**Hand-over after the visit: tracked bomb-disposal robot with an arm**

The customer equips police and army disposal teams. They buy the bare robot, add their own control station, tools and detectors, and sell the set. They want 300 a year.

An operator must be able to drive it to a suspect object, look into it and move it, while people stay back.

What they asked for:
- **Carrying:** two people lift it from a vehicle. 37.2 kg complete with batteries. Folded, it fits a space 1,100 mm long, 600 wide and 700 high.
- **Driving:** 8 km/h on the flat. Slopes and stairs up to 40 degrees, with risers up to 200 mm.
- **Arm:** hold 5 kg at 1.3 m from the arm's first lifting joint, for short lifts. Put a camera 1.8 m above the ground, to see into vehicles.
- **Duty:** 8 hours of mixed work, mostly standing and watching.
- **Environment:** IP67, and down to -20 °C.
- **Loss of radio:** within a second, drive power is off and whatever carries weight is held.

What it must accept:
- Their stock BB-2590 batteries, 28.8 V, 294 Wh, 112 x 62 x 127 mm and 1.4 kg each. Teams change them without tools.
- Their gas detector, 0.88 kg and about 195 x 85 x 68 mm. It must get close to the object and come off by hand.
- Add-ons on sealed 12-way M16 sockets. At least four, some for data and some for 12 V.

Works cost should stay below 45,000 euros. They don't want to pay for large tools that 300 robots a year can't carry.

Our shop has machining, sheet-metal work, welding and assembly. Regular suppliers do castings, forgings, plastics, rubber, composites, printed parts, gears, heat treatment, coatings and electronics.

---

**Getting over the first step**

I size the drives for 43 kg, because robots gain weight. On 40 degrees that asks 43 x 9.81 x sin 40 = 271 N, or 136 N a track.

The riser decides the layout. A track loop 178 mm high can't catch the edge of a 200 mm step. A taller loop costs height and mass everywhere, and a longer hull still meets the riser too low. So I put a pair of swinging flippers on each axle, 254 mm from axle to tip. At 45 degrees the tip's centre stands 89 + 180 = 269 mm up.

On the flight the step edges lie 200 / sin 40 = 311 mm apart. The 508 mm between axles doesn't always span two of them. With the front flippers out it is 762 mm, which does.

Each track has a 500 W motor with 0.56 N m, a 26:1 gearhead and a 48:54 spur stage. That is 16.4 N m before losses and about 14 after. The belt's pitch radius is 76.8 mm, so the slope needs 10.4 N m. The motor's 9,100 rpm gives 311 rpm at the wheel and 2.5 m/s.

The belts are rubber moulded over elastic nylon cords. A tensioner would add slides and adjustment to each track. Instead the cords are made 1.5% short, and at 240 N per percent they run at 360 N. A peak of 20 N m pulls 260 N, which leaves 230 N in the slack run.

One gearmotor turns each pair of flippers through a cross axle inside the wheel hubs. Lifting half the robot takes 211 N x 0.254 m = 54 N m, above the drive's rated 40 and below its peak of 80, so it is a short push. A slip clutch set at 90 N m takes the blows. At that torque the 20 mm axle sees 73 MPa at its pin hole, before the local stress rise. If one flipper takes it all, the 17 mm hexagon at the axle's end sees 90,000 / (0.188 x 17³) = 97 MPa. 7075 carries this and saves about 0.8 kg an axle against steel. It is too soft for seals and bushes, so these run on bonded sleeves of hardened 420.

**Where the batteries go**

Standing in the hull, four batteries would lift its roof above the arm's deck. Lying flat, they would cover 254 x 224 mm and leave its middle no room for electronics. Inside the track loops there is dead space, so two lie on each side, with a plug block between them. Two captive thumb screws free each cover. The battery slides 5.5 mm off its plug and comes out sideways.

That leaves a hull 242 mm wide, made of three tubs between 4 mm side plates. The end tubs hold the drives, and the low middle one holds computer and power board. Cast tubs would need patterns or dies for 300 a year, so I mill them from solid. Floors and deck are thinned where no drive is bolted on.

The wheels are another matter. One nylon half serves eight times in each robot, 2,400 a year, which pays for a mould. The flipper wheel also serves eight times.

**An arm that carries its camera backwards**

Links of 590 and 670 mm put the load 190 mm beyond the second elbow, 1.45 m from the shoulder. The camera needs a third link of 630 mm. The obvious place for the gripper is that link's far end, beside the camera. Straight out, the load would then hang at 2.08 m and ask 102 N m of the shoulder. I put the gripper at the third link's root, pointing away from the head. The load asks 5 x 9.81 x 1.45 = 71 N m, and head and gripper partly balance about elbow 2.

With the arm's own weight I estimate 139 N m at the shoulder. A size 25 strain wave gear may carry 140 on average and 229 at peak. A planetary gear with half a degree of play would let the gripper wander 13 mm. The motor gives 0.16 x 10 x 160 = 256 N m before losses, so it needs 54% efficiency to lift 139. At a friction of 0.06 the three-start worm keeps about 78%, so the strain wave gear must keep about 70%. That isn't shown, least of all in the cold. The motor lies in the tube and drives through a worm stage. On the joint's axis it would widen the arm by its 90 mm of length.

Elbow 1 needs only 42 N m for the load, plus the forearm. It still gets the same drum and gear. That costs mass, but gives one joint at 600 a year instead of two at 300. Elbow 2 sees 9.3 N m from the load. Its smaller gear, good for 14 on average, allows 2.2 kg at the head's end with the gripper empty. I estimate about 2 kg there, a thin margin.

The links are drawn 6061 tube. At the shoulder end link 1 is 42 mm across with a 38.4 mm bore. The section modulus is 2,190 mm³, and 139 N m gives 63 MPa. The slit takes only 2.2 mm from that ring, and the pin holes lie at its sides, where lifting hardly stresses it. Collars clamp the tubes, and two pins an end lock them, so a link comes apart and bares its motor.

The turret turns on a crossed-roller bearing through a 30:1 worm, rated at 40 N m. In the gripper, 13 N m on 61 mm links gives 213 N, or about 107 N a finger. On rubber with a friction of 0.5, 5 kg needs 49 N. The grip worm, with a 111:1 gearhead behind it, should hold without power. Wrist roll is rated at 8 N m, and a load 100 mm off its axis asks 4.9. Head tilt has 2 N m, against 1.1 for a 1.4 kg head at 80 mm. Pan, with 1 N m, mainly has to speed the head up.

Planetary gears can turn back under a load, so wrist roll and head tilt have power-off brakes behind their motors. Through 326 x 32 / 17 = 614:1 the load asks only 4.9 / 614 = 8 mN m there, and the head 1.1 / 546 = 2 mN m. The roll brake makes the wrist housing 15 mm longer and link 3's tube as much shorter. The tilt brake fits into its barrel.

**Wires through turning joints**

Power and data pass the turret in a slip ring. From there a 4 mm cable runs along the axes of shoulder and elbows, and twists in a sleeve at each. Wrist roll and head pan have slip rings too, and the head's cable lies coiled round the tilt joint. Add-on cables lie outside in clips, where they can be changed but can also snag. The detector's cradle sits on link 2, so the arm carries it toward the object. Two thumb screws and a knob release the detector.

Motors, reducers, bearings, cameras and radio are bought. The slim gear housings and the worm sets are built to order, so they need early ordering.

**Building and opening it**

The track motors go into the front tub, then side plates and hubs follow. The belts slide on while only the inner wheel halves are fitted, so they cross no flange. Outer halves, rails, flippers with their drives, and batteries come next. The turret and each arm joint are built on the bench. Joints bedded in sealant need fresh sealant after service.

**Check against the brief**

- **Mass, 37.2 kg:** missed. My sum of the pieces is about 42.6 kg. The shared elbow and the rear flippers are the first places to save. But 5.4 kg is a lot to find there, so I ask the buyer whether the crew may lift it with the four batteries out, at 42.6 - 4 x 1.4 = 37.0 kg. That leaves only 0.2 kg, so a finished robot has to be weighed.
- **Folded size:** met, about 1,000 x 520 x 615 mm with the flippers upright and the whips leant back 10 degrees, clear of elbow 1. Front and rear flippers share a plane, so both pairs can't fold flat inward.
- **8 km/h:** met by gearing, 9.0 km/h.
- **40 degrees and 200 mm risers:** the torque is met. Grip and balance are to be tested, with the arm folded.
- **5 kg at 1.3 m:** not shown yet. The gear's peak rating allows short lifts at 1.45 m, but whether the motor manages them has to be measured on the bench, at -20 °C too. If it doesn't, the large arm motor must grow. The hull balances such a lift on level ground, forward over the extended flippers. The robot's weight then lies about 0.12 m ahead of the front axle, so the flippers take some 467 x 0.12 = 56 N m, above their rating but under their peak. Missed sideways, where the robot tips over: the load pulls with 5 x 9.81 x 1.25 = 61 N m, the arm adds to that, and some 34 kg of hull holds only about 67. So the computer must limit turret angle and reach to what the hull can balance on its slope, always reckoning with 5 kg in the gripper, and allow full reach only forward over the lowered flippers. These limits have to be worked out and tested, and they cost reach to the side even with the gripper empty. On a side slope above 16 degrees the turret passes its rating at full reach, so the limits must also keep it within 40 N m.
- **Camera at 1.8 m:** met, 2.09 m at the head's tilt axis.
- **8 hours:** to be tested. 1,176 Wh allows 147 W on average, and electronics and lamps take about 40.
- **IP67:** to be tested. The gripper's slot is open, so its motor relies on a shaft seal.
- **-20 °C:** to be tested. I expect the belts to keep three quarters of their tension on dry wheels.
- **Radio loss:** met but for gripper and head pan. Motor power is cut after 0.5 s, and brakes close on tracks, flippers, turret, main arm joints, wrist roll and head tilt. Gripper and head pan have no brake, so whether the fingers hold a load, and the pan the head when its axis leans, is to be tested. The head's end, with its brake, must be weighed against elbow 2's 2.2 kg, and made lighter if it passes that. The grip worm's thread climbs 1.25 / 11 = 0.11, so a friction of 0.1 nearly locks it and the gearhead's drag should do the rest. It needs a brake only if it creeps in the test.
- **Batteries and detector by hand:** met, with the flippers swung clear of the battery covers. The detector's inlet stays about 0.5 m behind the fingertips, so whether it gets close enough is to be tested. If not, the cradle must move along link 2 toward elbow 2.
- **Sockets:** met. Three at the rear for data, two on the bay lid for 12 V and one on the head.
- **45,000 euros:** not costed; the parts list has to be priced before release. The milled tubs, the shared arm joint and the repeated wheel mouldings serve it.

A hard side blow is the flippers' weak spot: I estimate that a plate yields at 850 N on its tip. If one bends in the stair tests, its 4 mm blade must get thicker.

The model below doesn't have the reach limits, and no mass has been taken out of it. No robot should go out before the limits are in and tested, and the brakes, the arm's lift and the unpowered grip too; the mass waits for the buyer's answer.

design.py (build123d, millimetres) builds the pieces and their assembly, and ends with product, the parts list, where each made piece names the folder of its shop programs. Part 1 of 5:

FILE: design.py
"""A tracked bomb-disposal robot with four flippers and a three-link arm.
In the robot's own frame +x is forward and +y its left; it stands heading toward -y."""

import math
from contextlib import contextmanager
from functools import cache, partial
from types import SimpleNamespace

from build123d import *


# ---- Pose, degrees
HEADING, FRONT_FLIPPER_UP, REAR_FLIPPER_UP = -90, 21, 46
TURRET_TURN, LINK1_UP, LINK2_DOWN, LINK3_UP = 1, 21, 5.5, 10.3
WRIST_ROLL, FINGER_OPEN, HEAD_DOWN = -28, 63, 7

# ---- Fits
LIGHT, PRESS, RUN, BOND = 0.01, 0.03, 0.05, 0.1  # on the diameter: a bearing's seat, a press fit, a running fit, a bond line
SLIDE, DRAWN, RELIEF = 0.03, 0.1, 0.3  # a shaft that slides through its bearing (f7); room round drawn bar; the gap under a pilot that only centres
LEAD, FLAT = 0.4, 0.5  # lead-in chamfer; depth of the flat on a motor's shaft
PITCH = {2: 0.4, 2.5: 0.45, 3: 0.5, 4: 0.7, 5: 0.8, 6: 1, 8: 1.25, 16: 1.5}
CLEAR = {2: 2.4, 2.5: 2.9, 3: 3.4, 4: 4.5, 5: 5.5}
KEY = {6: (2, 0.8, 1), 12: (4, 1.5, 1.8)}  # DIN 6885, by shaft: width, height over the shaft, depth in the hub
GASKET, FOAM, STOP_D = 1, 1.5, 9  # a lid seats on stops this high, which squeezes its closed-cell foam by a third

# ---- Hull
AXLE_X, AXLE_Z = 254, 89
HULL_Y, BELLY_Z, TUB_Z, BAY_Z = 121, 24, 112, 62
NOSE_X, NOSE_R, BAY_FRONT, BAY_REAR = 310, 26, 56, -200
WALL, NOSE_T, LID, BOSS_R = 3, 3.5, 2.5, 7
FLOOR_Z, BOSS_Y, END_BOSS_X = BELLY_Z + WALL, HULL_Y - BOSS_R, NOSE_X - BOSS_R
DECK_Z, ROOF_Z = 130, 126
PAN_Z, PAN_FRONT, PAN_Y, PANEL_Z, WING_Z = BELLY_Z + 2, 166, 99, DECK_Z - 2.5, 122  # floors and deck are thinner where no drive is bolted on
SIDE_T, SIDE_R = 4, 68
SIDE_Y = HULL_Y + SIDE_T
FRONT_BOSSES = [(x, s * BOSS_Y) for x in (BAY_FRONT + BOSS_R, 148, END_BOSS_X) for s in (1, -1)]
NOSE_BOSSES = [(END_BOSS_X, s * 33) for s in (1, -1)]  # they tie the deck down beside the turret
DECK_SCREWS = FRONT_BOSSES + NOSE_BOSSES
REAR_BOSSES = [(x, s * BOSS_Y) for x in (BOSS_R - BAY_REAR, END_BOSS_X) for s in (1, -1)]  # the rear tub is drawn nose forward
BAY_BOSSES = [(x, s * BOSS_Y) for x in (BAY_FRONT - BOSS_R, -75, BAY_REAR + BOSS_R) for s in (1, -1)]
BAY_LID_SCREWS = BAY_BOSSES + [(x, y) for x in (BAY_FRONT - BOSS_R, BAY_REAR + BOSS_R) for y in (-BOSS_Y / 3, BOSS_Y / 3)]
TUB_SCREW_Z, BAY_SCREW_Z = (75, 96), 46
SIDE_SCREWS = ([(x, z) for x, y in FRONT_BOSSES if y > 0 for z in TUB_SCREW_Z] + [(-x, z) for x, y in REAR_BOSSES if y > 0 for z in TUB_SCREW_Z]
               + [(x, BAY_SCREW_Z) for x, y in BAY_BOSSES if y > 0])
PASS_Y, PASS_Z, PASS_D, FEED_Z, FEED_D, FEED_X = 13, 46, 20, 52, 14, 3  # cable ways between the tubs and from the batteries
NOSE_SCREWS = [(s * 112, z) for s in (1, -1) for z in (63, 86)]
PORT_Y, PORT_Z, PORT_HOLE, PORT_PLATE_T = (-35, 0, 35), 88, 16.5, 1.5
PORT_PLATE_SCREWS = [(y, PORT_Z + z) for y in (-58, 58) for z in (-7, 7)]
ANTENNAS = [(104, 22, 0), (76, 7, 9), (-104, 12, 0)]  # place on the rear tub, lean to the rear, lean to the left
ANTENNA_X, ANTENNA_Z, COAX_Z, ANTENNA_SCREWS = NOSE_X + 10, 84, 71, [(-6.5, 60), (6.5, 60)]
STUB_X, STUB_Z = 250, 122
DRIVER_X = 106
DRIVERS = [(DRIVER_X, y) for y in (-75, -25, 25, 75)]  # servo controllers of right track, turret, front flippers and left track
REAR_DRIVER, COMPUTER, POWER_BOARD, RESISTOR = (-157, -57), (-125, 56), (-29, 0), (-128, -95)  # in the bay
DRIVER_HOLES, RESISTOR_HOLES, COMPUTER_HOLES = [(-24, 0), (24, 0)], [(-33, 0), (33, 0)], [(x, y) for x in (-50, 50) for y in (-36, 36)]
# Pins and pegs of the sockets Amass XT30PW and XT60PW, Molex 43045 and 43650 and JST GH: across, back from the mouth, hole
XT30, XT60 = [(x, 13.1, 1.9) for x in (2.5, -2.5)], [(x, 16.35, 2.7) for x in (3.6, -3.6)]
MICRO_FIT, MICRO_FIT_ROW, JST_GH = [(0, 4.6, 3)], [(x, 4.6, 3) for x in (2.35, -2.35)], []
POWER_PLUGS = {  # x, y, the way it faces, socket; each has 30 mm or more free before its mouth
    "left front battery": (22, 80, 90, XT30), "left rear battery": (2, 80, 90, XT30), "right front battery": (22, -80, -90, XT30), "right rear battery": (2, -80, -90, XT30),
    "left drives": (40, 50, 0, XT60), "drive signals": (40, 30, 0, JST_GH), "arm": (40, 10, 0, XT30), "arm signals": (40, -9, 0, MICRO_FIT),
    "firing circuit": (40, -26, 0, MICRO_FIT_ROW), "right drives": (40, -50, 0, XT60), "main switch": (-18, 80, 90, MICRO_FIT), "deck ports": (-18, -80, -90, MICRO_FIT),
    "computer": (-40, 4, 180, MICRO_FIT), "radio": (-40, -10, 180, MICRO_FIT), "GPS": (-40, -22, 180, JST_GH), "rear signals": (-40, -34, 180, JST_GH),
    "rear drive": (-40, -48, 180, XT30), "braking resistor": (-40, -63, 180, XT30)}
POWER_SIZE, POWER_HOLES = (80, 160), [(x, y) for x in (-35, 35) for y in (-75, 75)]
HEAT_PAD, HEAT_PAD_T = (-3, 13, -48, 48), 1.5  # under the board's switches: it leads their heat into the bay's floor
PAD_Z = FLOOR_Z + 6
RADIO, GPS, FIRING_BOX, LID_PORTS = (-77, 38), (-18, 28), (100, 14), [(20, -80), (-25, -80)]
UNIT_HOLES = [(0, -11), (0, 11)]
MAIN_SWITCH = (-33, 90)  # on the bay lid

# ---- Tracks; lengths along an axle count from the middle of the robot
TOOTH_W, TOOTH_TIP, TOOTH_H, CORD, CORD_T = 5.4, 3.6, 2.2, 0.8, 0.7  # a belt's inner teeth; how deep its cords lie, and their layer
BELT_PITCH, WHEEL_TEETH, BELT_TEETH = 12.7, 38, 118
BELT_T, BELT_W, CLEAT_H, CLEATS, TRACK_Y, RIB_H = 3, 76, 10, 25, 165, 5
WHEEL_R = round(BELT_PITCH * WHEEL_TEETH / math.tau - CORD, 1)
STRETCH = 0.2  # the springy spokes give so much under a belt
CORD_STRETCH = 0.015  # the belts' elastic cords are made so much too short: a track runs at 360 N and a flipper belt at 200, three quarters of it at -20 C on dry wheels
WHEEL_W, WHEEL_GAP, SPOKES, WHEEL_PCD = 33, 6, 18, 59
CARRIER_D, CARRIER_PCD, CARRIER_END = 48, 59, 158
HUB_START, HUB_HEX, HUB_BORE, HUB_BEARINGS, CARRIER_PILOT = 101, 27, 23, (126, 146), 38
HUB_SLEEVE_D, AXLE_SLEEVE_D, AXLE_SLEEVE_L, BUSH_D, BUSH_L, SEAL_W = 35, 22, 25.5, 28, 20, 4  # seals and bushes run on hardened sleeves
TRACK_MODULE, TRACK_TEETH, TRACK_GEAR_Y, TRACK_FACE = 1.25, (48, 54), 109, 8
TRACK_MOTOR_DIP, MOTOR_PLATE_Y, MOTOR_PLATE_T, MOTOR_PLATE_Z = 28, 90, 6, FLOOR_Z + 3
MOTOR_PLATE_R, MOTOR_FOOT_L, MOTOR_FOOT_X = 27, 18, 21  # the plate's foot reaches in under the gearhead
MOTOR_PLATE_FEET, MOTOR_PLATE_DOWELS, DOWEL_DEPTH = (1.5, -13.5), (-6,), 6  # rows across the foot, from the gearhead's face
BATTERY, PLUG_DEPTH, PLUG_D, PLUG_IN, BATTERY_SLIDE = (127, 62, 112), 45.5, 20, 5, 5.5  # BB-2590; it slides off its plug, then comes out sideways past the flipper's belt
BLOCK_X, BLOCK_WALL, FACE_X, COVER_END, COVER_T, COVER_H, COVER_Z = 33, 5.5, 38.5, 177.5, 1.5, 120, 97
BATTERY_X = BLOCK_X + 0.5
COVER_Y = TRACK_Y + BELT_W / 2
RAIL_Y, RAIL_END, RAIL_Z, RAIL_SCREW_X = 189, 168, (AXLE_Z - WHEEL_R + TOOTH_H + 0.4, 41), (-135, -45, 45, 135)
RAIL_GRIP, RAIL_RIB = 11.5, 14  # the rail's screws go in from outside, between the rollers
ROLLER_R, ROLLER_X = 10, range(-150, 151, 30)
ROLLER_Z = AXLE_Z - WHEEL_R + TOOTH_H + STRETCH + ROLLER_R
POST_X, POST_Z = 173, (COVER_Z - 50, COVER_Z + 50)
BATTERY_STOP_X, BATTERY_STOP_D, BATTERY_PLAY, SHIM_SQUEEZE = (60, 150), 10, 0.2, 0.5  # four stops stand behind each battery
SIDE_POCKETS, SIDE_POCKET_T = [(-168, -38, 54, 140), (-21, 21, 68, 136), (70, 141, 50, 149)], 2.2  # behind the batteries and their block
SIDE_HOLES = [(end * AXLE_X + x, z) for end in (1, -1) for x in (-20, 20) for z in (128, 143)]  # for payload brackets
BLOCK_SCREWS, FACE_SCREW_Z = [(x, COVER_Z + z) for x in (-27, 27) for z in (-50, 50)], (COVER_Z - 52, COVER_Z + 52)

# ---- Flippers
FLIPPER_L, FLIPPER_Y, FLIPPER_T, FLIPPER_HEX, FLIPPER_BOSS, FLIPPER_BOSS_D = 253.8, 234.5, 4, 17, (-5.5, 6.5), 27
FLIPPER_ROOT_T, FLIPPER_ROOT_R, THRUST_T = 8, 82, 1  # the plate is thicker between its wheels
FLIPPER_PITCH, PULLEY_TEETH, FLIPPER_BELT_TEETH = 10, 50, 85
PULLEY_R = round(FLIPPER_PITCH * PULLEY_TEETH / math.tau - CORD, 1)
PULLEY_W, PULLEY_GAP, FLANGE_R, TIP_R, DRIVE_PIN_PCD, DRIVE_PIN_AT = 20, 11, 82.5, 25, 43, 17  # the pins stand between the spokes
SLEEVE_D, SLEEVE_END, TIP_HUB, TIP_PIN = 24, 15, 20.5, 40.8  # inside the tip roller
FLIPPER_BELT_W, FLIPPER_BELT_T, FLIPPER_CLEAT_H, FLIPPER_CLEATS = 44.6, 3, 5.5, 24
PULLEY_BORE = 32 - 2 * PRESS
TAPER = math.degrees(math.asin((PULLEY_R - TIP_R) / FLIPPER_L))
GUIDE_L, GUIDE_AT, GUIDE_RIVETS, GUIDE_RIVET_DEPTH = 155, 143.5, (-55, 55), 13
AXLE_D, AXLE_END = 20, 250.5
FLIP_MODULE, FLIP_TEETH, FLIP_FACE, FLIP_MOTOR_DIP = 1.5, (17, 43), 12, 62
BULKHEAD_Y, BULKHEAD_T, BULKHEAD_FEET, BULKHEAD_NOSE, CLUTCH_PIN_Y = 48, 8, (-14, 6), (68, 105), 92.5
FLIP_POSTS, FLIP_POST_D, FLIP_STEADY = [(-3, -51), (43, -22)], 10, (28, 38)  # the flipper pinion's outer bearing
TRACK_CENTRES, FLIP_CENTRES = TRACK_MODULE * sum(TRACK_TEETH) / 2, FLIP_MODULE * sum(FLIP_TEETH) / 2
TRACK_MOTOR = (AXLE_X - TRACK_CENTRES * math.cos(math.radians(TRACK_MOTOR_DIP)), AXLE_Z - TRACK_CENTRES * math.sin(math.radians(TRACK_MOTOR_DIP)))
FLIP_MOTOR = (FLIP_CENTRES * math.cos(math.radians(FLIP_MOTOR_DIP)), -FLIP_CENTRES * math.sin(math.radians(FLIP_MOTOR_DIP)))  # from the axle

# ---- Turret
TURRET_X, SHOULDER_Z, CONE_Z, POST_D, POST_FACE, POST_DISC = 262, 202, 146, 40, 13, 71
SLEW_Z, SLEW_PCD, SLAB_Z, SPINDLE_END, SPINDLE_PCD, SLEW_GAP = 131, 80, 121, 122, 35, 0.2  # the gap lets each ring of the bearing be clamped
SLAB, RIB_W, SIDE_RIBS = (221, -56, 82), 8, [(-56, -48), (51, 66)]  # under the deck: from x, from y, to y
WORM_Y, WORM_Z, WORM_D, WORM_MODULE, WORM_BLOCK_X, WORM_BEARINGS, RING_ARM_Z = 37, 108, 14, 2, (-72, -44), (44, 56), 100
WORM_STEADY_X, WORM_STEADY_SCREWS = (20, 30), [(25, 54.5), (25, 62.5)]
WORM_BLOCK_SCREWS, WORM_MOTOR_SCREWS = [(x, y) for x in (-62, -50) for y in (-21, 21)], [(a, b) for a in (-13, 13) for b in (-13, 13)]
RING_ARM_SCREWS = (-60, -51)
POST_SCREW_ANGLES, PLATE_SCREW_ANGLES = (-30, 30, 60, 120, 150, 210), (30, 60, 90, 150, 180, 210)

# ---- Arm. A joint's own z runs from its output face into the drum, x along the tube, y toward the tube's offset.
LINK1, LINK2, LINK3 = 590, 670, 630
LARGE = SimpleNamespace(  # shoulder and elbow 1
    d=88, ring=21, body_d=71, unit=37.5, top=72, end=83, crown=9, pcd=79, bolts=8, bolt=4, bolt_l=25, bolt_seat=4.7, first=10,
    out_d=66, out_pcd=58, out_screw=5, pilot=30, flange=6, flex_d=62, flex_boss=40, teeth=10, plane=46, offset=21, socket=42, blend=3, tube=42, wall=2,
    seat=47, shoulder=56, spigot=94, mount=101, mount_d=33, nose=16, nose_at=12, motor_d=28, motor_l=64, motor_pcd=23, motor_screw=3, motor_screw_l=30,
    motor_screw_in=5, motor_screw_bore=6.5, shaft=4, module=1, worm_d=12, worm_l=18, worm_bearing="686", web=(54, 60), rear=78, wave_d=15, wave_bearing="6802", sleeve=9, sleeve_bore=7, cord=2, board=67, way_end=10.5)
SMALL = SimpleNamespace(  # elbow 2
    d=58, ring=13, body_d=44, unit=26.5, top=54, end=65, crown=4, pcd=51, bolts=6, bolt=2.5, bolt_l=12, bolt_seat=5.3, first=-6,
    out_d=38, out_pcd=29, out_screw=3, pilot=18, flange=5, flex_d=35, flex_boss=23, teeth=6, plane=33, offset=10, socket=35, blend=2, tube=36, wall=2,
    seat=30, shoulder=38, spigot=72, mount=78, mount_d=27, nose=11.5, nose_at=8, motor_d=22, motor_l=60, motor_pcd=17, motor_screw=2, motor_screw_l=20,
    motor_screw_in=3, motor_screw_bore=5.4, shaft=2.5, module=0.5, worm_d=6, worm_l=11, worm_bearing="684", web=(38, 43), rear=50, wave_d=10, wave_bearing="6700", sleeve=6, sleeve_bore=4.5, cord=1, board=48.5, way_end=5)
SLEEVE_FOOT, POWER_CORE, SIGNAL_CORES = 3, 1.6, 2.2  # across a power core of the arm cable, and across its eight other cores together
CAP_NECK, CAP_SCREW, MOUNT_GROOVE, MOUNT_SCREW = 4, 2.6, 1.6, 6  # set screws stand in the neck of a cap and in the groove of a motor mount
LINK1_Y = -POST_FACE - LARGE.plane
ELBOW1_Y, PLATE_T, PLATE_PLANE, PLATE_SHOULDER = LINK1_Y - LARGE.plane, 9, 19, 56
LINK2_Y = ELBOW1_Y - PLATE_PLANE
ELBOW2_Y = LINK2_Y + SMALL.plane
WRIST_W, WRIST_H, WRIST_REAR, WRIST_FRONT, LINK3_Z, WRIST_COVER_T, WRIST_STOP = 62, 54, -115, 34, 4, 3, 5.5
LINK3_Y, TUBE3, TUBE3_WALL, SPIGOT_L, COLLAR_L, SLIT = ELBOW2_Y + WRIST_W / 2, 32, 1.5, 34, 22, 2
TUBE_SLIT, TUBE_SLIT_L, TUBE_BORED = 2.2, 29, 0.4  # each end of a tube is slit, and bored so much over its raw size
TUBE_PIN_AT, TUBE_PIN_D, TUBE_PIN_L, TUBE_PIN_SEAT = 12, 6, 3.1, 3.35  # two pins under each collar lock the tube to its spigot
BOARD_D, BOARD_BORE, BOARD_HOLES = 36, 7, [(0, -14.5), (0, 14.5)]  # the joints' driver board
SUPPLY_WIRES, PHASE_WIRES, WIRE_HOLE, BUS_PLUG = [(15.2, 3.9), (15.2, -3.9)], [(11.2, 8.1 * k) for k in (-1, 0, 1)], 1.45, (-8.4, 8.2)
NOSE_PILOT, NOSE_BOLTS = 2, [(y, z) for y in (-24, 24) for z in (-21, 21)]
WRIST_COVER_SCREWS = [(x, z) for x in (WRIST_REAR + 3, WRIST_FRONT - 3) for z in (-12, 12)]
FINE_MODULE, ROLL_TEETH, ROLL_MOTOR_ANGLE, BRACKET_X, WRIST_RING_X, WRIST_BOARD_X = 0.8, (17, 32), 38, -32.5, -51.5, -62
ROLL_FACE, ROLL_GEAR_X, BRACKET_BOSS = 11, -25, 6.5
FLOAT_FIT, FLOAT_ROOM = 0.01, 0.5  # the rear roll bearing's outer ring slides in its seat (H7), with so much room behind it
ROLL_CENTRES = FINE_MODULE * sum(ROLL_TEETH) / 2
ROLL_MOTOR = (ROLL_CENTRES * math.cos(math.radians(ROLL_MOTOR_ANGLE)), ROLL_CENTRES * math.sin(math.radians(ROLL_MOTOR_ANGLE)))
ROLL_STEADY_X, ROLL_STEADY_SCREWS, INDEX_X, INDEX_H = (-13.5, -5.5), [(-9.5, 6), (-9.5, 21)], 16, 7
BRACKET_SCREWS = {-1: (-15, 15), 1: (4.5,)}  # from below and from above
EYE_SCREWS, CHIN_SCREWS, RAIL_SCREWS = [(-13, -13), (-13, 13)], [(4, -11.5), (4, 11.5)], [(-88, 20), (-79, 20)]
PALM_T, PALM_SLOT, PALM_BLOCK, FINGER_LINK, LINK_T, FINGER_HEX, FINGER_HUB = 22, 10, 92, 61, 3, 7, 12
DRIVE_PIVOT, GUIDE_STEP, PAD_FACE, FINGER_L = (75, 15.5), (-12, 16), 8, 92
PALM_SCREWS, GRIP_WORM_D, GRIP_MODULE = [(57.5, 9.5), (97, 5.5)], 11, 1.25
FORK_W, FORK_H, FORK_BLOCK, EAR_T, EAR_R, EAR_SCREW_X = 90, 32, (100, 150), 10, 18, (48, 86)
FORK_COVER_SCREWS, FORK_RAIL_SCREWS = [(125, -33), (125, 33)], [(136, 33), (145, 33)]
LONG_RAIL, SHORT_RAIL, LONG_PLUNGER, SHORT_PLUNGER = 180, 110, (-138, 13, 3), (32, 24, 12)
JUNCTION_Z, FORK_LEAD = (-14, -6, 2), (136, 1)
SWITCH_W, SWITCH_H, FORK_SWITCH, HEAD_SWITCH = 32, 6, (126, -8), (-36, 26)  # an Ethernet switch in the fork and one in the head
HEAD_FRONT, HEAD_REAR, HEAD_Y, HEAD_FLOOR, HEAD_TOP, BASE_T = 27, -76, 53, 40, 121, 3
WINDOW_Y, WINDOW_Z, LENS = -11, 80.5, (6, 92)
BEZEL_SCREWS = [(WINDOW_Y + y, WINDOW_Z + z) for a, b in ((39.7, 22), (22, 38.2)) for y in (-a, a) for z in (-b, b)]
HEAD_SCREWS, HEAD_POSTS, HEAD_BOARD = [(-55, -49.5), (-55, 49.5), (20.5, -49.5), (14, 48.5)], [(-47, 2), (-12, 39), (8, -40)], (-33, -26)
BROW_SCREW, HEAD_LATCH, LATCH_SCREWS = (HEAD_FRONT - 6, -HEAD_Y, HEAD_TOP), (-25, 14), [(-15, 0), (-7, 0)]  # with the knob, they hold a tool on the head
FACE_RIVETS = [(WINDOW_Y + y, 52.5) for y in (-19, 19)]
PAN_TEETH, PAN_PLATE_Z, CAMERA_SCREWS, HEAD_KNOB = (18, 40), 66, [(-30, -6), (-30, 18)], (8, 25)
PAN_SEAL = (24, 32)  # lip seal round the neck, under the head
PAN_CENTRES, PAN_INDEX_X = FINE_MODULE * sum(PAN_TEETH) / 2, -19.5
CRADLE_X, CRADLE_Y, CRADLE_Z, CRADLE_T = 162, -180, 14, 2
CRADLE_L, CRADLE_W, CRADLE_H = 183, 94, 82
CRADLE_CLAMPS, CRADLE_NUT_Z, BRIDGES = (30, 118), (12, 26), [(8, 75), (6, 18), (168, 75)]
LINK2_CLIPS, LINK3_CLIPS, CLIP_HOLES, CLIP_SCREW_UP = (402, 574), (-272, -170), (-9, 0, 9), 2.2  # the screw bears on the cable before its shoulder seats
CLIP_SADDLE = 6  # half its width
TURRET_EYE_SCREWS, EYE_COLLAR, EYE_RING = [(y, s * z) for y, z in ((-27.5, 15.5), (0, 16.5), (27.5, 15.5)) for s in (-1, 1)], 9, 3.3
SHADE_SCREWS = [(22, -31, z) for z in (-14, 14)]  # in the turret camera's side: they take a sun shade

BEARINGS = {"684": (4, 9, 4), "686": (6, 13, 5), "698": (8, 19, 6), "6002": (15, 32, 9), "6700": (10, 15, 4), "6704": (20, 27, 4),
            "6706": (30, 37, 4), "6801": (12, 21, 5), "6802": (15, 24, 5), "6804": (20, 32, 7), "6806": (30, 42, 7), "7001": (12, 28, 8), "RB4510": (45, 70, 10)}

X, Y, Z = Vector(1, 0, 0), Vector(0, 1, 0), Vector(0, 0, 1)
CUT = Mode.SUBTRACT
SIDE = Plane((0, 0, 0), x_dir=X, z_dir=-Y)  # sketches in x and z


# ---------------------------------------------------------------- features, used inside BuildPart

def polar(r, degrees):
    return r * math.cos(math.radians(degrees)), r * math.sin(math.radians(degrees))


def circle_of(count, pcd, z=0, first=0):
    return [(*polar(pcd / 2, first + 360 * k / count), z) for k in range(count)]


def moved_to(centre, points):
    return [(centre[0] + x, centre[1] + y) for x, y in points]


def at_z(points, z):
    return [(x, y, z) for x, y in points]


def at_y(points, y):
    return [(x, y, z) for x, z in points]


def at_x(points, x):
    return [(x, y, z) for y, z in points]


def outline(points, radius=0):
    with BuildSketch() as sketch:
        with BuildLine():
            Polyline(*points, close=True)
        make_face()
        if radius:
            fillet(sketch.vertices(), radius)
    return sketch.sketch


def panel(x0, x1, y0, y1, radius=0):
    return outline([(x0, y0), (x1, y0), (x1, y1), (x0, y1)], radius)


def wrapped(*circles):
    """The outline of a band drawn tight round circles (x, y, r), listed anticlockwise."""
    ways = [math.degrees(math.atan2(b[1] - a[1], b[0] - a[0]) - math.acos((a[2] - b[2]) / math.dist(a[:2], b[:2])))
            for a, b in zip(circles, circles[1:] + circles[:1])]
    edges = []
    for k, here in enumerate(circles):
        on = lambda c, way: Vector(*c[:2]) + Vector(*polar(c[2], way))
        sweep = (ways[k] - ways[k - 1]) % 360
        if here[2]:
            edges.append(Edge.make_three_point_arc(on(here, ways[k - 1]), on(here, ways[k - 1] + sweep / 2), on(here, ways[k])))
        edges.append(Edge.make_line(on(here, ways[k]), on(circles[(k + 1) % len(circles)], ways[k])))
    return Face(Wire(edges))


def hexagon(flats):
    return outline([polar(flats / math.sqrt(3), 60 * k) for k in range(6)])


def pad(sketch, start, end, plane=Plane.XY, mode=Mode.ADD):
    extrude(plane.offset(start) * sketch, end - start, dir=plane.z_dir, mode=mode)


def rods(points, way, d, length, mode=Mode.ADD):
    add([Solid.make_cylinder(d / 2, length, Plane(p, z_dir=way)) for p in points], mode=mode)


def spun(points, plane=Plane.XY, mode=Mode.ADD, rounds=()):
    """Revolves (diameter, z) points about the plane's normal. A third number chamfers that corner; rounds: (point number, radius)."""
    corners, path = [Vector(p[0] / 2, 0, p[1]) for p in points], []
    for k, (p, here) in enumerate(zip(points, corners)):
        beside = corners[k - 1], corners[(k + 1) % len(corners)]
        path += [here + (other - here).normalized() * p[2] for other in beside] if len(p) > 2 else [here]
    section = Face(Wire.make_polygon(path))
    for k, radius in rounds:
        section = section.fillet_2d(radius, [v for v in section.vertices() if (Vector(v) - corners[k]).length < 1e-6])
    revolve(plane * section, Axis(plane.origin, plane.z_dir), mode=mode)


def holes(points, out, d, depth, counterbore=None, countersink=0):
    """Holes from points on a face that looks toward out; counterbore: (diameter, depth)."""
    out = Vector(out)
    rods(points, -out, d, depth, CUT)
    if counterbore:
        rods(points, -out, *counterbore, CUT)
    if countersink:
        add([Solid.make_cone(countersink / 2, d / 2, (countersink - d) / 2, Plane(p, z_dir=-out)) for p in points], mode=CUT)


def clear(points, out, size, depth, sunk=False, counterbore=0):
    holes(points, out, CLEAR[size], depth, (1.5 * size + 1.5, counterbore) if counterbore else None, 2.24 * size + 0.1 if sunk else 0)


def tapped(points, out, size, depth, through=False):
    holes(points, out, size, depth)
    if not through:
        holes(points, out, size - PITCH[size], depth + 2 * PITCH[size])


def seat(point, out, d, depth):
    """A bore with a lead-in chamfer."""
    holes([point], out, d, depth, countersink=d + 2 * LEAD)


def frustum(z0, size0, z1, size1, x=0):
    return Solid.make_loft([Wire.make_polygon([(x + i * a / 2, j * b / 2, z) for i, j in ((-1, -1), (1, -1), (1, 1), (-1, 1))])
                            for z, (a, b) in ((z0, size0), (z1, size1))], ruled=True)


def backlash(module):
    return 0.08 * module


def teeth(module, count):
    """Involute teeth of 20 degrees, the first on +x."""
    pitch, pressure = module * count / 2, math.radians(20)
    base, root, tip = pitch * math.cos(pressure), pitch - 1.25 * module, pitch + module
    involute = lambda a: math.tan(a) - a
    half = lambda r: math.degrees((math.pi * module / 2 - backlash(module)) / (2 * pitch) + involute(pressure) - involute(math.acos(min(base / r, 1))))
    start, edges = max(base, root), []
    for k in range(count):
        on = lambda r, side, k=k: Vector(*polar(r, 360 * k / count + side * half(r)))
        for side in (-1, 1):
            edges.append(Edge.make_three_point_arc(on(start, side), on((start + tip) / 2, side), on(tip, side)))
            if start > root:
                edges.append(Edge.make_line(on(root, side), on(start, side)))
        edges += [Edge.make_line(on(tip, -1), on(tip, 1)), Edge.make_line(on(root, 1), on(root, -1, k + 1))]
    return Face(Wire(edges))


@cache
def ring(bore, outside, length, lead=0):
    with BuildPart() as part:
        edge = (lead,) if lead else ()
        spun([(bore, 0), (outside, 0, *edge), (outside, length, *edge), (bore, length)])
    return part.part


# ---------------------------------------------------------------- hull

def room(x0, x1, bosses, corner=8.5):
    """A tub's pocket, which goes round its screw bosses."""
    with BuildSketch() as sketch:
        add(panel(x0, x1, WALL - HULL_Y, HULL_Y - WALL))
        with Locations(*bosses):
            Circle(BOSS_R, mode=CUT)
        fillet(sketch.vertices(), corner)
    return sketch.sketch


def unit_pads(points):
    rods(at_z(points, PAN_Z), Z, 10, PAD_Z - PAN_Z)
    tapped(at_z(points, PAD_Z), Z, 3, 6)


def lid_stops(points, z):
    rods(at_z(points, z), Z, STOP_D, GASKET)
    tapped(at_z(points, z + GASKET), Z, 4, 9.5)


def end_tub(back, bosses, nose_bosses=()):
    """Nose or tail: it holds a flipper axle with its drive. The pocket steps up inside the rounded chin."""
    with BuildSketch() as profile:
        add(panel(back, NOSE_X, BELLY_Z, TUB_Z))
        fillet(profile.vertices().group_by(Axis.X)[-1].sort_by(Axis.Y)[0], NOSE_R)
    pad(profile.sketch, -HULL_Y, HULL_Y, SIDE)
    pad(room(back + WALL, NOSE_X - NOSE_T, [*bosses, *nose_bosses]), BELLY_Z + NOSE_R, TUB_Z, mode=CUT)
    pad(room(back + WALL, NOSE_X - 22, bosses[:-2]), FLOOR_Z, TUB_Z, mode=CUT)
    pad(panel(AXLE_X, NOSE_X - 14.4, -100, 100, 8.5), 31, TUB_Z, mode=CUT)
    for y0, y1 in ((-100, -42), (42, 100)) if nose_bosses else ((-100, 100),):
        pad(panel(AXLE_X, NOSE_X - 7, y0, y1, 8.5), 38, TUB_Z, mode=CUT)
    lid_stops([*bosses, *nose_bosses], TUB_Z)
    for side in (1, -1):
        seat((AXLE_X, side * HULL_Y, AXLE_Z), Y * side, CARRIER_PILOT, WALL)
        tapped([(x, side * HULL_Y, z) for x, y in bosses if y > 0 for z in TUB_SCREW_Z], Y * side, 4, 8)
    clear(bulkhead_feet(), -Z, 4, WALL)
    clear(bulkhead_nose(), X, 4, NOSE_T, sunk=True)
    holes([(back, s * PASS_Y, PASS_Z) for s in (1, -1)], -X, PASS_D, WALL)


def bulkhead_feet():
    return [(AXLE_X + x, -BULKHEAD_Y - BULKHEAD_T / 2, BELLY_Z) for x in BULKHEAD_FEET]


def bulkhead_nose():
    return [(NOSE_X, -BULKHEAD_Y - BULKHEAD_T / 2, z) for z in BULKHEAD_NOSE]


def motor_plate_feet(side, rows=MOTOR_PLATE_FEET, z=BELLY_Z):
    return [(TRACK_MOTOR[0] + x, side * (MOTOR_PLATE_Y + y), z) for x in (-MOTOR_FOOT_X, MOTOR_FOOT_X) for y in rows]


@cache
def make_front_tub():
    with BuildPart() as part:
        end_tub(BAY_FRONT, FRONT_BOSSES, NOSE_BOSSES)
        pad(panel(BAY_FRONT + WALL, PAN_FRONT, -PAN_Y, PAN_Y, 10.5), PAN_Z, FLOOR_Z, mode=CUT)
        for s in (1, -1):
            seat_y = sorted(s * (MOTOR_PLATE_Y + y) for y in (-MOTOR_FOOT_L, MOTOR_PLATE_T))
            pad(Pos(TRACK_MOTOR[0], 0) * panel(-MOTOR_PLATE_R, MOTOR_PLATE_R, *seat_y, 1), FLOOR_Z, MOTOR_PLATE_Z)
            clear(motor_plate_feet(s), -Z, 4, MOTOR_PLATE_Z - BELLY_Z)
            holes(motor_plate_feet(s, MOTOR_PLATE_DOWELS, MOTOR_PLATE_Z), Z, 3 - PRESS, 4)
        unit_pads([p for centre in DRIVERS for p in moved_to(centre, DRIVER_HOLES)])
        tapped(at_x(NOSE_SCREWS, NOSE_X), X, 4, 7.5)
    return part.part


@cache
def make_rear_tub():
    with BuildPart() as part:
        end_tub(-BAY_REAR, REAR_BOSSES)
        holes([(NOSE_X, y, PORT_Z) for y in PORT_Y], X, PORT_HOLE, NOSE_T)
        tapped(at_x(PORT_PLATE_SCREWS, NOSE_X), X, 3, NOSE_T, through=True)
        for y, *lean in ANTENNAS:
            tapped(at_x(moved_to((y, 0), ANTENNA_SCREWS), NOSE_X), X, 3, 16, through=True)
            holes([(NOSE_X, y, COAX_Z)], X, 4.5, 16)
    return part.part


@cache
def make_bay_tub():
    with BuildPart() as part:
        pad(panel(BAY_REAR, BAY_FRONT, -HULL_Y, HULL_Y), BELLY_Z, BAY_Z)
        pad(room(BAY_REAR + WALL, BAY_FRONT - WALL, BAY_LID_SCREWS), PAN_Z, BAY_Z, mode=CUT)
        unit_pads(moved_to(REAR_DRIVER, DRIVER_HOLES) + moved_to(COMPUTER, COMPUTER_HOLES) + moved_to(POWER_BOARD, POWER_HOLES))
        pad(wrapped(*[(x, y, 8) for x, y in moved_to(RESISTOR, RESISTOR_HOLES)]), PAN_Z, PAD_Z)  # the braking resistor's heat goes into the floor
        tapped(at_z(moved_to(RESISTOR, RESISTOR_HOLES), PAD_Z), Z, 3, 6)
        pad(Pos(*POWER_BOARD) * panel(*HEAT_PAD, 2), PAN_Z, PAD_Z - HEAT_PAD_T)
        lid_stops(BAY_LID_SCREWS, BAY_Z)
        for side, end in ((1, BAY_FRONT), (-1, BAY_REAR)):
            tapped([(x, side * HULL_Y, BAY_SCREW_Z) for x, y in BAY_BOSSES if y > 0], Y * side, 4, 8)
            holes([(0, side * HULL_Y, FEED_Z)], Y * side, FEED_D, WALL)
            holes([(end, s * PASS_Y, PASS_Z) for s in (1, -1)], X * side, PASS_D, WALL)
    return part.part


def gasket(x0, x1, bosses):
    with BuildPart() as part:
        pad(panel(x0, x1, -HULL_Y, HULL_Y), 0, FOAM)
        pad(room(x0 + WALL, x1 - NOSE_T, bosses), 0, FOAM, mode=CUT)
        holes(at_z(bosses, FOAM), Z, STOP_D + 0.2, FOAM)
    return part.part


def make_deck_gasket():
    return gasket(BAY_FRONT, NOSE_X, DECK_SCREWS)


def make_bay_gasket():
    return gasket(BAY_REAR, BAY_FRONT, BAY_LID_SCREWS)


def make_rear_gasket():
    return gasket(-BAY_REAR, NOSE_X, REAR_BOSSES)


def make_bay_lid():
    with BuildPart() as part:
        pad(panel(BAY_REAR + 0.3, BAY_FRONT - 0.3, 0.3 - HULL_Y, HULL_Y - 0.3, 2), 0, LID)
        clear(at_z(BAY_LID_SCREWS + moved_to(RADIO, UNIT_HOLES) + moved_to(GPS, UNIT_HOLES), LID), Z, 4, LID)
        holes(at_z([RADIO, GPS], LID), Z, 9, LID)
        holes(at_z(LID_PORTS + [MAIN_SWITCH], LID), Z, 16.5, LID)
    return part.part


def make_rear_lid():
    """Its rim is stiff enough to squeeze the gasket; its hood clears the rear flippers' gear."""
    seat_z = TUB_Z + GASKET
    with BuildPart() as part:
        pad(panel(-BAY_REAR, NOSE_X, 0.3 - HULL_Y, HULL_Y - 0.3, 2), seat_z, STUB_Z)
        pad(panel(AXLE_X - 34, AXLE_X + 34, -96, -48, 7), seat_z, ROOF_Z + 2)
        pad(panel(AXLE_X - 31, AXLE_X + 31, -93, -51, 5.5), seat_z, ROOF_Z - 0.5, mode=CUT)
        pad(room(WALL - BAY_REAR, NOSE_X - NOSE_T, REAR_BOSSES), seat_z, STUB_Z - 2, mode=CUT)
        clear(at_z(REAR_BOSSES, STUB_Z), Z, 4, STUB_Z - seat_z, counterbore=STUB_Z - seat_z - 4)
        rods([(STUB_X, 0, seat_z)], Z, 18, STUB_Z - seat_z)
        tapped([(STUB_X, 0, STUB_Z)], Z, 8, STUB_Z - seat_z, through=True)
    return part.part


def slew_screws(z):
    return [(TURRET_X + x, y, z) for x, y, _ in circle_of(8, SLEW_PCD, 0, 22.5)]


def worm_block_screws():
    return at_z(moved_to((TURRET_X, WORM_Y), WORM_BLOCK_SCREWS), DECK_Z)


def under_deck():
    """The deck's thin panels. Between them stand the slab round the turret, and ribs from it to the screws at each side."""
    (x0, right, left), (tie_x, tie_y), side, back = SLAB, FRONT_BOSSES[2], HULL_Y - WALL, BAY_FRONT + 4
    with BuildSketch() as panels:
        add(outline([(back, -72), (tie_x + 16, -101), (tie_x + 16, -side), (NOSE_X - NOSE_T, -side), (NOSE_X - NOSE_T, right), (x0, right), (x0, left), (NOSE_X - NOSE_T, left),
                     (NOSE_X - NOSE_T, side), (tie_x + 16, side), (tie_x + 16, 101), (back, 72)]))
        for y, s in ((right + RIB_W / 2, -1), (left - RIB_W / 2, 1)):
            add(wrapped((x0 + RIB_W / 2, y, RIB_W / 2), (tie_x, s * (tie_y - 4), RIB_W / 2)), mode=CUT)
        with Locations(*FRONT_BOSSES[-2:]):
            Circle(BOSS_R, mode=CUT)
        fillet([v for v in panels.vertices() if not (x0 < v.X < x0 + RIB_W and min(abs(v.Y - right), abs(v.Y - left)) < 1)], 5.5)
    return panels.sketch


def deck_skin():
    """The panels, but for the land on which the worm block is screwed."""
    x0 = TURRET_X + WORM_BLOCK_X[0] - 2
    with BuildSketch() as skin:
        add(under_deck())
        add(panel(x0, SLAB[0] + 1, WORM_Y - 28, WORM_Y + 28, 1), mode=CUT)
        fillet([v for v in skin.vertices() if abs(v.X - SLAB[0]) < 0.01 and abs(v.Y - WORM_Y) < 29], 5.5)
    return skin.sketch


def deck_wing(side):
    """A shallower pocket under a falling rear corner."""
    back, edge, end = BAY_FRONT + 4, HULL_Y - WALL, FRONT_BOSSES[2][0] - BOSS_R - 1
    return outline([(x, side * y) for x, y in ((back, 50), (back, 97), (102, edge), (end, edge), (end, 50))[::-side]], 8.5)


def make_deck():
    """The arm's base: it closes the front tub and carries the turret in its cone."""
    seat_z, facet, (_, outside, width) = TUB_Z + GASKET, (150, 75, 12), BEARINGS["RB4510"]  # the rear corners fall away: from x, from y, by so much
    with BuildSketch() as well:
        add(panel(SLAB[0] - 20, NOSE_X - NOSE_T, SIDE_RIBS[0][1], SIDE_RIBS[1][0]))
        with Locations(*NOSE_BOSSES):
            Circle(BOSS_R, mode=CUT)
        fillet(well.vertices(), 3.2)
    with BuildPart() as part:
        pad(panel(BAY_FRONT, NOSE_X, 0.3 - HULL_Y, HULL_Y - 0.3, 3), seat_z, DECK_Z)
        chamfer(part.edges().group_by(Axis.Z)[-1], 1.5)
        spun([(0, DECK_Z - 1), (88, DECK_Z - 1), (88, DECK_Z), (72, CONE_Z), (0, CONE_Z)], Plane((TURRET_X, 0, 0)))
        for s in (1, -1):
            a, b, c = Vector(facet[0], s * HULL_Y, DECK_Z), Vector(BAY_FRONT, s * facet[1], DECK_Z), Vector(BAY_FRONT, s * HULL_Y, DECK_Z - facet[2])
            split(bisect_by=Plane(a, z_dir=(c - a).cross(b - a) * s), keep=Keep.BOTTOM)
        pad(under_deck(), seat_z, ROOF_Z, mode=CUT)
        pad(deck_skin(), ROOF_Z, PANEL_Z, mode=CUT)
        for s in (1, -1):
            pad(deck_wing(s), seat_z, WING_Z, mode=CUT)
        pad(well.sketch, seat_z, SLAB_Z, mode=CUT)
        seat((TURRET_X, 0, SLAB_Z), -Z, outside, SLEW_Z + width - SLAB_Z)
        seat((TURRET_X, 0, CONE_Z), Z, 58, 6)
        tapped(slew_screws(SLAB_Z), -Z, 3, 9)
        tapped(at_z(moved_to((TURRET_X, 0), WORM_STEADY_SCREWS), seat_z), -Z, 3, 8)
        clear(at_z(DECK_SCREWS, DECK_Z), Z, 4, DECK_Z - seat_z, counterbore=DECK_Z - seat_z - 4)
        clear(worm_block_screws(), Z, 4, 4, sunk=True)
        clear(at_z(moved_to(FIRING_BOX, UNIT_HOLES), DECK_Z), Z, 4, 4)
        holes([(*FIRING_BOX, DECK_Z)], Z, 9, 4)
    return part.part


def make_nose_plate():
    with BuildPart() as part:
        pad(panel(-119, 119, 54, 100, 4), 0, 2)
        clear(at_z(NOSE_SCREWS, 2), Z, 4, 2)
        holes([(y, 84, 2) for y in (-70, 70)], Z, 6, 2)
    return part.part


def make_port_plate():
    with BuildPart() as part:
        pad(panel(-63, 63, PORT_Z - 12, PORT_Z + 12, 3), 0, PORT_PLATE_T)
        holes([(y, PORT_Z, PORT_PLATE_T) for y in PORT_Y], Z, PORT_HOLE, PORT_PLATE_T)
        clear(at_z(PORT_PLATE_SCREWS, PORT_PLATE_T), Z, 3, PORT_PLATE_T)
    return part.part


def side_fittings():
    """Where carriers, cover posts and battery stops are screwed on from inside, and the rail from outside."""
    carriers = [(end * AXLE_X + x, AXLE_Z + z) for end in (1, -1) for x, z, _ in circle_of(6, CARRIER_PCD)]
    posts, stops = ([(s * x, z) for s in (1, -1) for x in xs for z in POST_Z] for xs in ((POST_X,), BATTERY_STOP_X))
    return carriers, posts, stops, [(x, sum(RAIL_Z) / 2) for x in RAIL_SCREW_X]


@cache
def make_right_side_plate():
    """Drawn flat: y is the robot's height, and z = 0 lies on the tubs."""
    carriers, posts, stops, rail = side_fittings()
    with BuildPart() as part:
        pad(wrapped((-AXLE_X, AXLE_Z, SIDE_R), (AXLE_X, AXLE_Z, SIDE_R)), 0, SIDE_T)
        chamfer(part.edges().group_by(Axis.Z)[0] + part.edges().group_by(Axis.Z)[-1], LEAD)
        holes([(end * AXLE_X, AXLE_Z, 0) for end in (1, -1)], -Z, CARRIER_D, SIDE_T)
        pad(panel(182, 214, 45, 104, 8), 0, SIDE_T, mode=CUT)
        for pocket in SIDE_POCKETS:
            pad(panel(*pocket, 10.5), SIDE_T - SIDE_POCKET_T, SIDE_T, mode=CUT)
        clear(at_z(SIDE_SCREWS, 0), -Z, 4, SIDE_T)
        clear(at_z(carriers + BLOCK_SCREWS, 0), -Z, 4, SIDE_T, sunk=True)
        clear(at_z(posts + stops, 0), -Z, 3, SIDE_T, sunk=True)
        tapped(at_z(rail, SIDE_T), Z, 4, SIDE_T, through=True)
        clear(at_z(SIDE_HOLES, 0), -Z, 3, SIDE_T)
        holes([(0, FEED_Z, 0)], -Z, FEED_D, SIDE_T)
    return part.part


def make_left_side_plate():
    with BuildPart() as part:
        add(make_right_side_plate().mirror(Plane.YZ))
    return part.part


# The side's fittings are drawn like the side plate, with z = 0 on its outer face.

def make_skid_rail():
    """Carries the batteries above and the road rollers outside. Its sole bears on the belt's teeth right over the cleats, and a groove guides the belt's rib.
    When it is worn, it comes off outward with the batteries out and four screws undone."""
    depth, middle, (sole, top) = RAIL_Y - SIDE_Y, TRACK_Y - SIDE_Y, RAIL_Z
    ends = [6 - RAIL_END, *(x + s * RAIL_RIB / 2 for x in RAIL_SCREW_X for s in (-1, 1)), RAIL_END - 6]
    with BuildPart() as part:
        pad(panel(-RAIL_END, RAIL_END, sole, top, 5), 0, depth)
        pad(panel(-RAIL_END, RAIL_END, 0, AXLE_Z - WHEEL_R + RIB_H + 0.8), middle - 3.3, middle + 3.3, mode=CUT)
        for x0, x1 in zip(ends[::2], ends[1::2]):
            pad(panel(x0, x1, 5, depth - 10, 5.2), -top, -sole - 6, SIDE, CUT)
            pad(panel(x0, x1, 5, 22, 5.2), -top, -sole, SIDE, CUT)
        holes(at_z(side_fittings()[-1], depth), Z, CLEAR[4], depth, counterbore=(9.5, depth - RAIL_GRIP))
        tapped([(x, ROLLER_Z, depth) for x in ROLLER_X], Z, 5, 10, through=True)
    return part.part


def make_road_roller():
    with BuildPart() as part:
        spun([(6.2, 0), (2 * ROLLER_R, 0, 0.6), (2 * ROLLER_R, 11, 0.6), (11, 11), (11, 7.8), (6.2, 7.8)])
    return part.part


def block_outline(side=0, end=0, corner=0):
    return panel(side - BLOCK_X, BLOCK_X - side, COVER_Z - BATTERY[2] / 2 + end, COVER_Z + BATTERY[2] / 2 - end, corner)


def block_pocket():
    return block_outline(BLOCK_WALL, 8, 18)

def make_battery_block():
    """Between two batteries: their plugs stand in its walls. Its pocket opens only toward the side plate, where four screws draw it on a gasket, down to its stops."""
    depth = COVER_Y - SIDE_Y + 0.2
    with BuildPart() as part:
        pad(block_outline(), GASKET, depth)
        rods(at_z(BLOCK_SCREWS, 0), Z, STOP_D, GASKET)
        pad(block_pocket(), GASKET, depth - 3, mode=CUT)
        tapped(at_z(BLOCK_SCREWS, 0), -Z, 4, 13.5)
        tapped([(0, z, depth) for z in FACE_SCREW_Z], Z, 3, 10)
        for s in (1, -1):
            holes([(s * BLOCK_X, COVER_Z, PLUG_DEPTH)], X * s, 16.5, BLOCK_WALL + 0.5)
    return part.part


def make_block_gasket():
    with BuildPart() as part:
        pad(block_outline(corner=1), 0, FOAM)
        pad(block_pocket(), 0, FOAM, mode=CUT)
        holes(at_z(BLOCK_SCREWS, FOAM), Z, STOP_D + 0.2, FOAM)
    return part.part


def make_block_face():
    with BuildPart() as part:
        pad(panel(-FACE_X, FACE_X, COVER_Z - COVER_H / 2, COVER_Z + COVER_H / 2, 2), 0, COVER_T)
        clear([(0, z, COVER_T) for z in FACE_SCREW_Z], Z, 3, COVER_T)
    return part.part


COVER_TUCK, COVER_LIP, COVER_EYE, COVER_DRAW = 4, 12, (145, 28), 12  # it is untucked, lifted, and drawn out from behind the flipper wheel
COVER_START, LIP_START = FACE_X - COVER_TUCK, FACE_X + COVER_DRAW + 1


def make_battery_cover():
    """z = 0 is its inner face; the lips fold inward over the battery. One end tucks under the block's face, and two captive thumb screws hold the other."""
    half = COVER_H / 2
    with BuildPart() as part:
        for inset, mode in ((0, Mode.ADD), (COVER_T, CUT)):
            pad(panel(inset - half, half - inset, -40, COVER_T - inset, 2 * COVER_T - inset), LIP_START, COVER_END, Plane.YZ, mode)
        split(bisect_by=Plane.XY.offset(COVER_T - COVER_LIP))
        pad(panel(COVER_START, LIP_START - COVER_T, -half, half) + panel(COVER_START, LIP_START, 2 * COVER_T - half, half - 2 * COVER_T), 0, COVER_T)
        holes([(COVER_EYE[0], 0, COVER_T)], Z, COVER_EYE[1], COVER_T)
        clear([(POST_X, z - COVER_Z, COVER_T) for z in POST_Z], Z, 3, COVER_T)
    return part.part


def make_cover_post():
    length = COVER_Y - COVER_T - SIDE_Y
    with BuildPart() as part:
        spun([(0, 0), (7, 0, 0.3), (7, length, 0.3), (0, length)])
        tapped([(0, 0, 0)], -Z, 3, 8)
        tapped([(0, 0, length)], Z, 3, 8)
    return part.part


def make_battery_stop():
    """Behind a battery: a jolt moves it no further from its cover than the play."""
    length = COVER_Y - COVER_T - BATTERY[1] - BATTERY_PLAY - SIDE_Y
    with BuildPart() as part:
        spun([(0, 0), (BATTERY_STOP_D, 0, 0.3), (BATTERY_STOP_D, length, 1), (0, length)])
        tapped([(0, 0, 0)], -Z, 3, 8)
    return part.part


PAD_T, PAD_X = 24, 105


def make_battery_pad():
    """Soft open-cell polyurethane foam, 10 kPa at the 30% by which it is squeezed: it keeps the battery from rattling between its stops and the cover."""
    with BuildPart() as part:
        pad(panel(-25, 25, -25, 25, 5), 0, PAD_T)
    return part.part


def make_battery_buffer():
    """On the cover, behind the battery: it keeps the battery on its plug."""
    with BuildPart() as part:
        pad(panel(0, 8, -30, 30, 1), 0, 4)
    return part.part


def make_battery_shim():
    """Lines a cover's lip, and bears on the battery."""
    with BuildPart() as part:
        pad(panel(-50, 50, -4, 4, 1), 0, (COVER_H - BATTERY[2]) / 2 - COVER_T + SHIM_SQUEEZE)
    return part.part


def make_antenna_block():
    """x = 0 lies on the rear tub's wall."""
    reach = ANTENNA_X - NOSE_X
    with BuildPart() as part:
        pad(wrapped((0, -11, 0), (reach, 0, 11), (0, 11, 0)), 55, ANTENNA_Z)
        tapped([(reach, 0, ANTENNA_Z)], Z, 8, 10)
        holes([(reach, 0, ANTENNA_Z)], Z, 8 - PITCH[8], 16)
        holes([(0, 0, COAX_Z)], -X, 4.5, reach)
        clear(at_x(ANTENNA_SCREWS, reach + 11), X, 3, reach + 11, counterbore=reach + 3)
    return part.part


# ---------------------------------------------------------------- tracks and flippers

def spokes(count, r0, r1, z0, t0, z1, t1):
    """Curved, springy spokes, t0 thick at z0 and t1 at z1; the first meets the rim on +x."""
    path = Edge.make_three_point_arc(*[polar(r, sweep) for r, sweep in ((r0, 4), (0.58 * r0 + 0.42 * r1, 15), (r1, 0))])
    centre, root = path.arc_center, path @ 0
    across = (root - centre).normalized()
    section = Face(Wire.make_polygon([root + across * t / 2 + Z * z for z, t in ((z0, -t0), (z0, t0), (z1, t1), (z1, -t1))]))
    spoke = Solid.revolve(section, math.degrees(path.length / path.radius), Axis(centre, -Z))
    add([spoke.rotate(Axis.Z, 360 * k / count) for k in range(count)])


def wheel_teeth(count, r, wide_z, narrow_z):
    """The lands between a belt's teeth, with a gap on +x; they draft from wide_z to narrow_z."""
    root, draft = r - TOOTH_H - 0.6, 0.01 * abs(narrow_z - wide_z)
    top_w, root_w = math.tau * r / count - TOOTH_W - 1, math.tau * root / count - TOOTH_TIP - 0.6
    section = lambda z, less: Wire.make_polygon([(root - less - 0.3, less - root_w / 2, z), (r - less, less - top_w / 2, z), (r - less, top_w / 2 - less, z), (root - less - 0.3, root_w / 2 - less, z)])
    land = Solid.make_loft([section(wide_z, 0), section(narrow_z, draft)], ruled=True)
    add([land.rotate(Axis.Z, 360 * (k + 0.5) / count) for k in range(count)])


@cache
def make_wheel_half():
    """Two, back to back, make a main wheel; its teeth drive the belt, whose rib runs between the halves."""
    d = 2 * (WHEEL_R - TOOTH_H - 0.2)
    with BuildPart() as part:
        spun([(d - 4.2, 0), (d, 0), (d - 0.7, WHEEL_W), (d - 3.5, WHEEL_W)])
        wheel_teeth(WHEEL_TEETH, WHEEL_R, 0, WHEEL_W)
        spun([(CARRIER_D + 0.2, 0), (77.6, 0), (76.6, WHEEL_W), (72.6, WHEEL_W), (71.7, 3), (CARRIER_D + 0.2, 3)])
        spokes(WHEEL_TEETH // 2, 37.4, d / 2 - 1.1, 0, 2.4, WHEEL_W, 1.4)  # each ends under a gap, so that the rim stays thin
        clear(circle_of(3, WHEEL_PCD, 3), Z, 4, 3)
    return part.part


@cache
def make_flipper_wheel():
    """Half a toothed flipper wheel, with the flange that guides the belt. The inner one is driven by six pins; the outer one idles on a bearing."""
    d, web = 2 * (PULLEY_R - TOOTH_H - 0.2), PULLEY_W - 3
    with BuildPart() as part:
        spun([(d - 4, 0), (d - 0.4, 0), (d, web), (2 * FLANGE_R, web), (2 * FLANGE_R, PULLEY_W), (126, PULLEY_W), (126, web), (d - 4.4, web)])
        wheel_teeth(PULLEY_TEETH, PULLEY_R, web, 0)
        spun([(28, 0), (37, 0), (37.4, web), (48, web), (48, PULLEY_W), (PULLEY_BORE, PULLEY_W), (PULLEY_BORE, 2), (28, 2)])
        spokes(SPOKES, 17.5, d / 2 - 1.3, 0, 1.6, PULLEY_W, 2.1)
        holes(circle_of(6, DRIVE_PIN_PCD, PULLEY_W, DRIVE_PIN_AT), Z, 3.1, 3)
    return part.part


TRACK_ENDS = [(end * AXLE_X, 0, WHEEL_R - STRETCH) for end in (-1, 1)]
FLIPPER_ENDS = [(0, 0, PULLEY_R - STRETCH), (FLIPPER_L, 0, TIP_R - STRETCH)]


def band(ends, inner, outer, width, mode=Mode.ADD):
    """A layer of a belt round two circles, from inner to outer over its inner face."""
    layer = lambda extra: wrapped(*[(x, y, r + extra) for x, y, r in ends])
    pad(layer(outer) - layer(inner), -width / 2, width / 2, mode=mode)


def along_cords(ends, count):
    """Planes on a belt's inner face, z outward, evenly spaced along its cords from the first circle's far side."""
    (x0, _, r0), (x1, _, r1) = ends
    slope = math.asin((r0 - r1) / (x1 - x0))
    wrap, straight = (math.pi / 2 + slope) * (r0 + CORD + STRETCH), (x1 - x0) * math.cos(slope)
    length, planes = 2 * (wrap + straight + (math.pi / 2 - slope) * (r1 + CORD + STRETCH)), []
    for k in range(count):
        run, side = length * min(k, count - k) / count, 1 if 2 * k < count else -1
        share = min(max((run - wrap) / straight, 0), 1)
        turned_by = min(run, wrap) / (r0 + CORD + STRETCH) + max(run - wrap - straight, 0) / (r1 + CORD + STRETCH)
        out = Vector(-math.cos(turned_by), side * math.sin(turned_by))
        planes.append(Plane(X * (x0 + share * (x1 - x0)) + out * (r0 + share * (r1 - r0)), x_dir=Z.cross(out), z_dir=out))
    return planes


def cords(ends, width, mode=Mode.ADD):
    band(ends, CORD - CORD_T / 2, CORD + CORD_T / 2, width - 4, mode)


def cord_length(ends):
    """Of the cords as they are bought. They are stretched over the mould's core, and draw the belt in again when it is stripped."""
    return round((1 - CORD_STRETCH) * wrapped(*[(x, y, r + CORD) for x, y, r in ends]).outer_wire().length)


def belt(ends, thickness, width, tooth_count, cleat, cleat_count):
    """An endless toothed belt, moulded over its cords, with cleats (height, width at the top) across it. It is cured in the shape that it runs in"""
    band(ends, 0, thickness, width)
    tooth, bar = frustum(-TOOTH_H, (TOOTH_TIP, width), 0.2, (TOOTH_W + 0.16, width)), frustum(thickness - 1, (7, width - 1), thickness + cleat[0] + STRETCH, (3, cleat[1]))
    add([plane * tooth for plane in along_cords(ends, tooth_count)] + [plane * bar for plane in along_cords(ends, cleat_count)])
    cords(ends, width, CUT)
    for gap in along_cords(ends, 2 * tooth_count)[1::8]:  # the mould's noses, which carry the cords, leave a small window in every fourth gap
        pad(panel(-0.75, 0.75, width / 4 - 3, width / 4 + 3), -0.5, CORD, gap, CUT)


@cache
def make_track_belt():
    with BuildPart() as part:
        belt(TRACK_ENDS, BELT_T, BELT_W, BELT_TEETH, (CLEAT_H, 40), CLEATS)
        band(TRACK_ENDS, -RIB_H, 0.2, WHEEL_GAP - 0.8)
    return part.part


@cache
def make_flipper_belt():
    with BuildPart() as part:
        belt(FLIPPER_ENDS, FLIPPER_BELT_T, FLIPPER_BELT_W, FLIPPER_BELT_TEETH, (FLIPPER_CLEAT_H, 26), FLIPPER_CLEATS)
    return part.part


def cord_sleeve(ends, width):
    with BuildPart() as part:
        cords(ends, width)
    return part.part


def guide_place(side):
    """A guide under the belt's straight run, in the flipper plate's own frame: its z points into the plate."""
    inward = Vector(*polar(1, -side * (90 + TAPER)))
    along = Vector(*polar(1, -side * TAPER))
    return Plane(along * GUIDE_AT - inward * (PULLEY_R - TOOTH_H), x_dir=along, z_dir=inward).location


def guide_rivets():
    return [(guide_place(s) * Pos(x, 0, GUIDE_RIVET_DEPTH)).position for s in (1, -1) for x in GUIDE_RIVETS]


@cache
def make_flipper_plate():
    """z points outward. Its hub boss gives the hexagon 12 mm of length: 155 MPa on the flanks when the clutch slips.
    Sideways it yields at 850 N on the tip, twice the robot's weight."""
    edge, half, (low, high) = 4 + TOOTH_H, FLIPPER_T / 2, FLIPPER_BOSS
    shoulder = (PULLEY_R - edge - 10 - 75 * math.sin(math.radians(TAPER))) / math.cos(math.radians(TAPER))
    blade, root = wrapped((0, 0, 26), (75, -shoulder, 10), (FLIPPER_L, 0, TIP_R - edge), (75, shoulder, 10)), FLIPPER_ROOT_T / 2
    with BuildSketch() as thick:
        add(blade)
        Circle(FLIPPER_ROOT_R, mode=Mode.INTERSECT)
    with BuildPart() as part:
        pad(blade, -half, half)
        pad(thick.sketch, -root, root)
        rods([(0, 0, low)], Z, FLIPPER_BOSS_D, high - low)
        rods([(FLIPPER_L, 0, low)], Z, SLEEVE_D + 7, high - low)
        pad(hexagon(FLIPPER_HEX + RUN), low, high, mode=CUT)
        seat((FLIPPER_L, 0, high), Z, SLEEVE_D, high - low)
        holes([p + Z * half for p in guide_rivets()], Z, 3.1, FLIPPER_T)
        holes([(x, 0, half) for x in (105, 215)], Z, 7, FLIPPER_T)
        holes([(150, 0, half)], Z, 5, FLIPPER_T)
        for s in (1, -1):
            pad(wrapped((34, s * 15, 9), (54, s * 23, 14)), -root, root, mode=CUT)
    return part.part
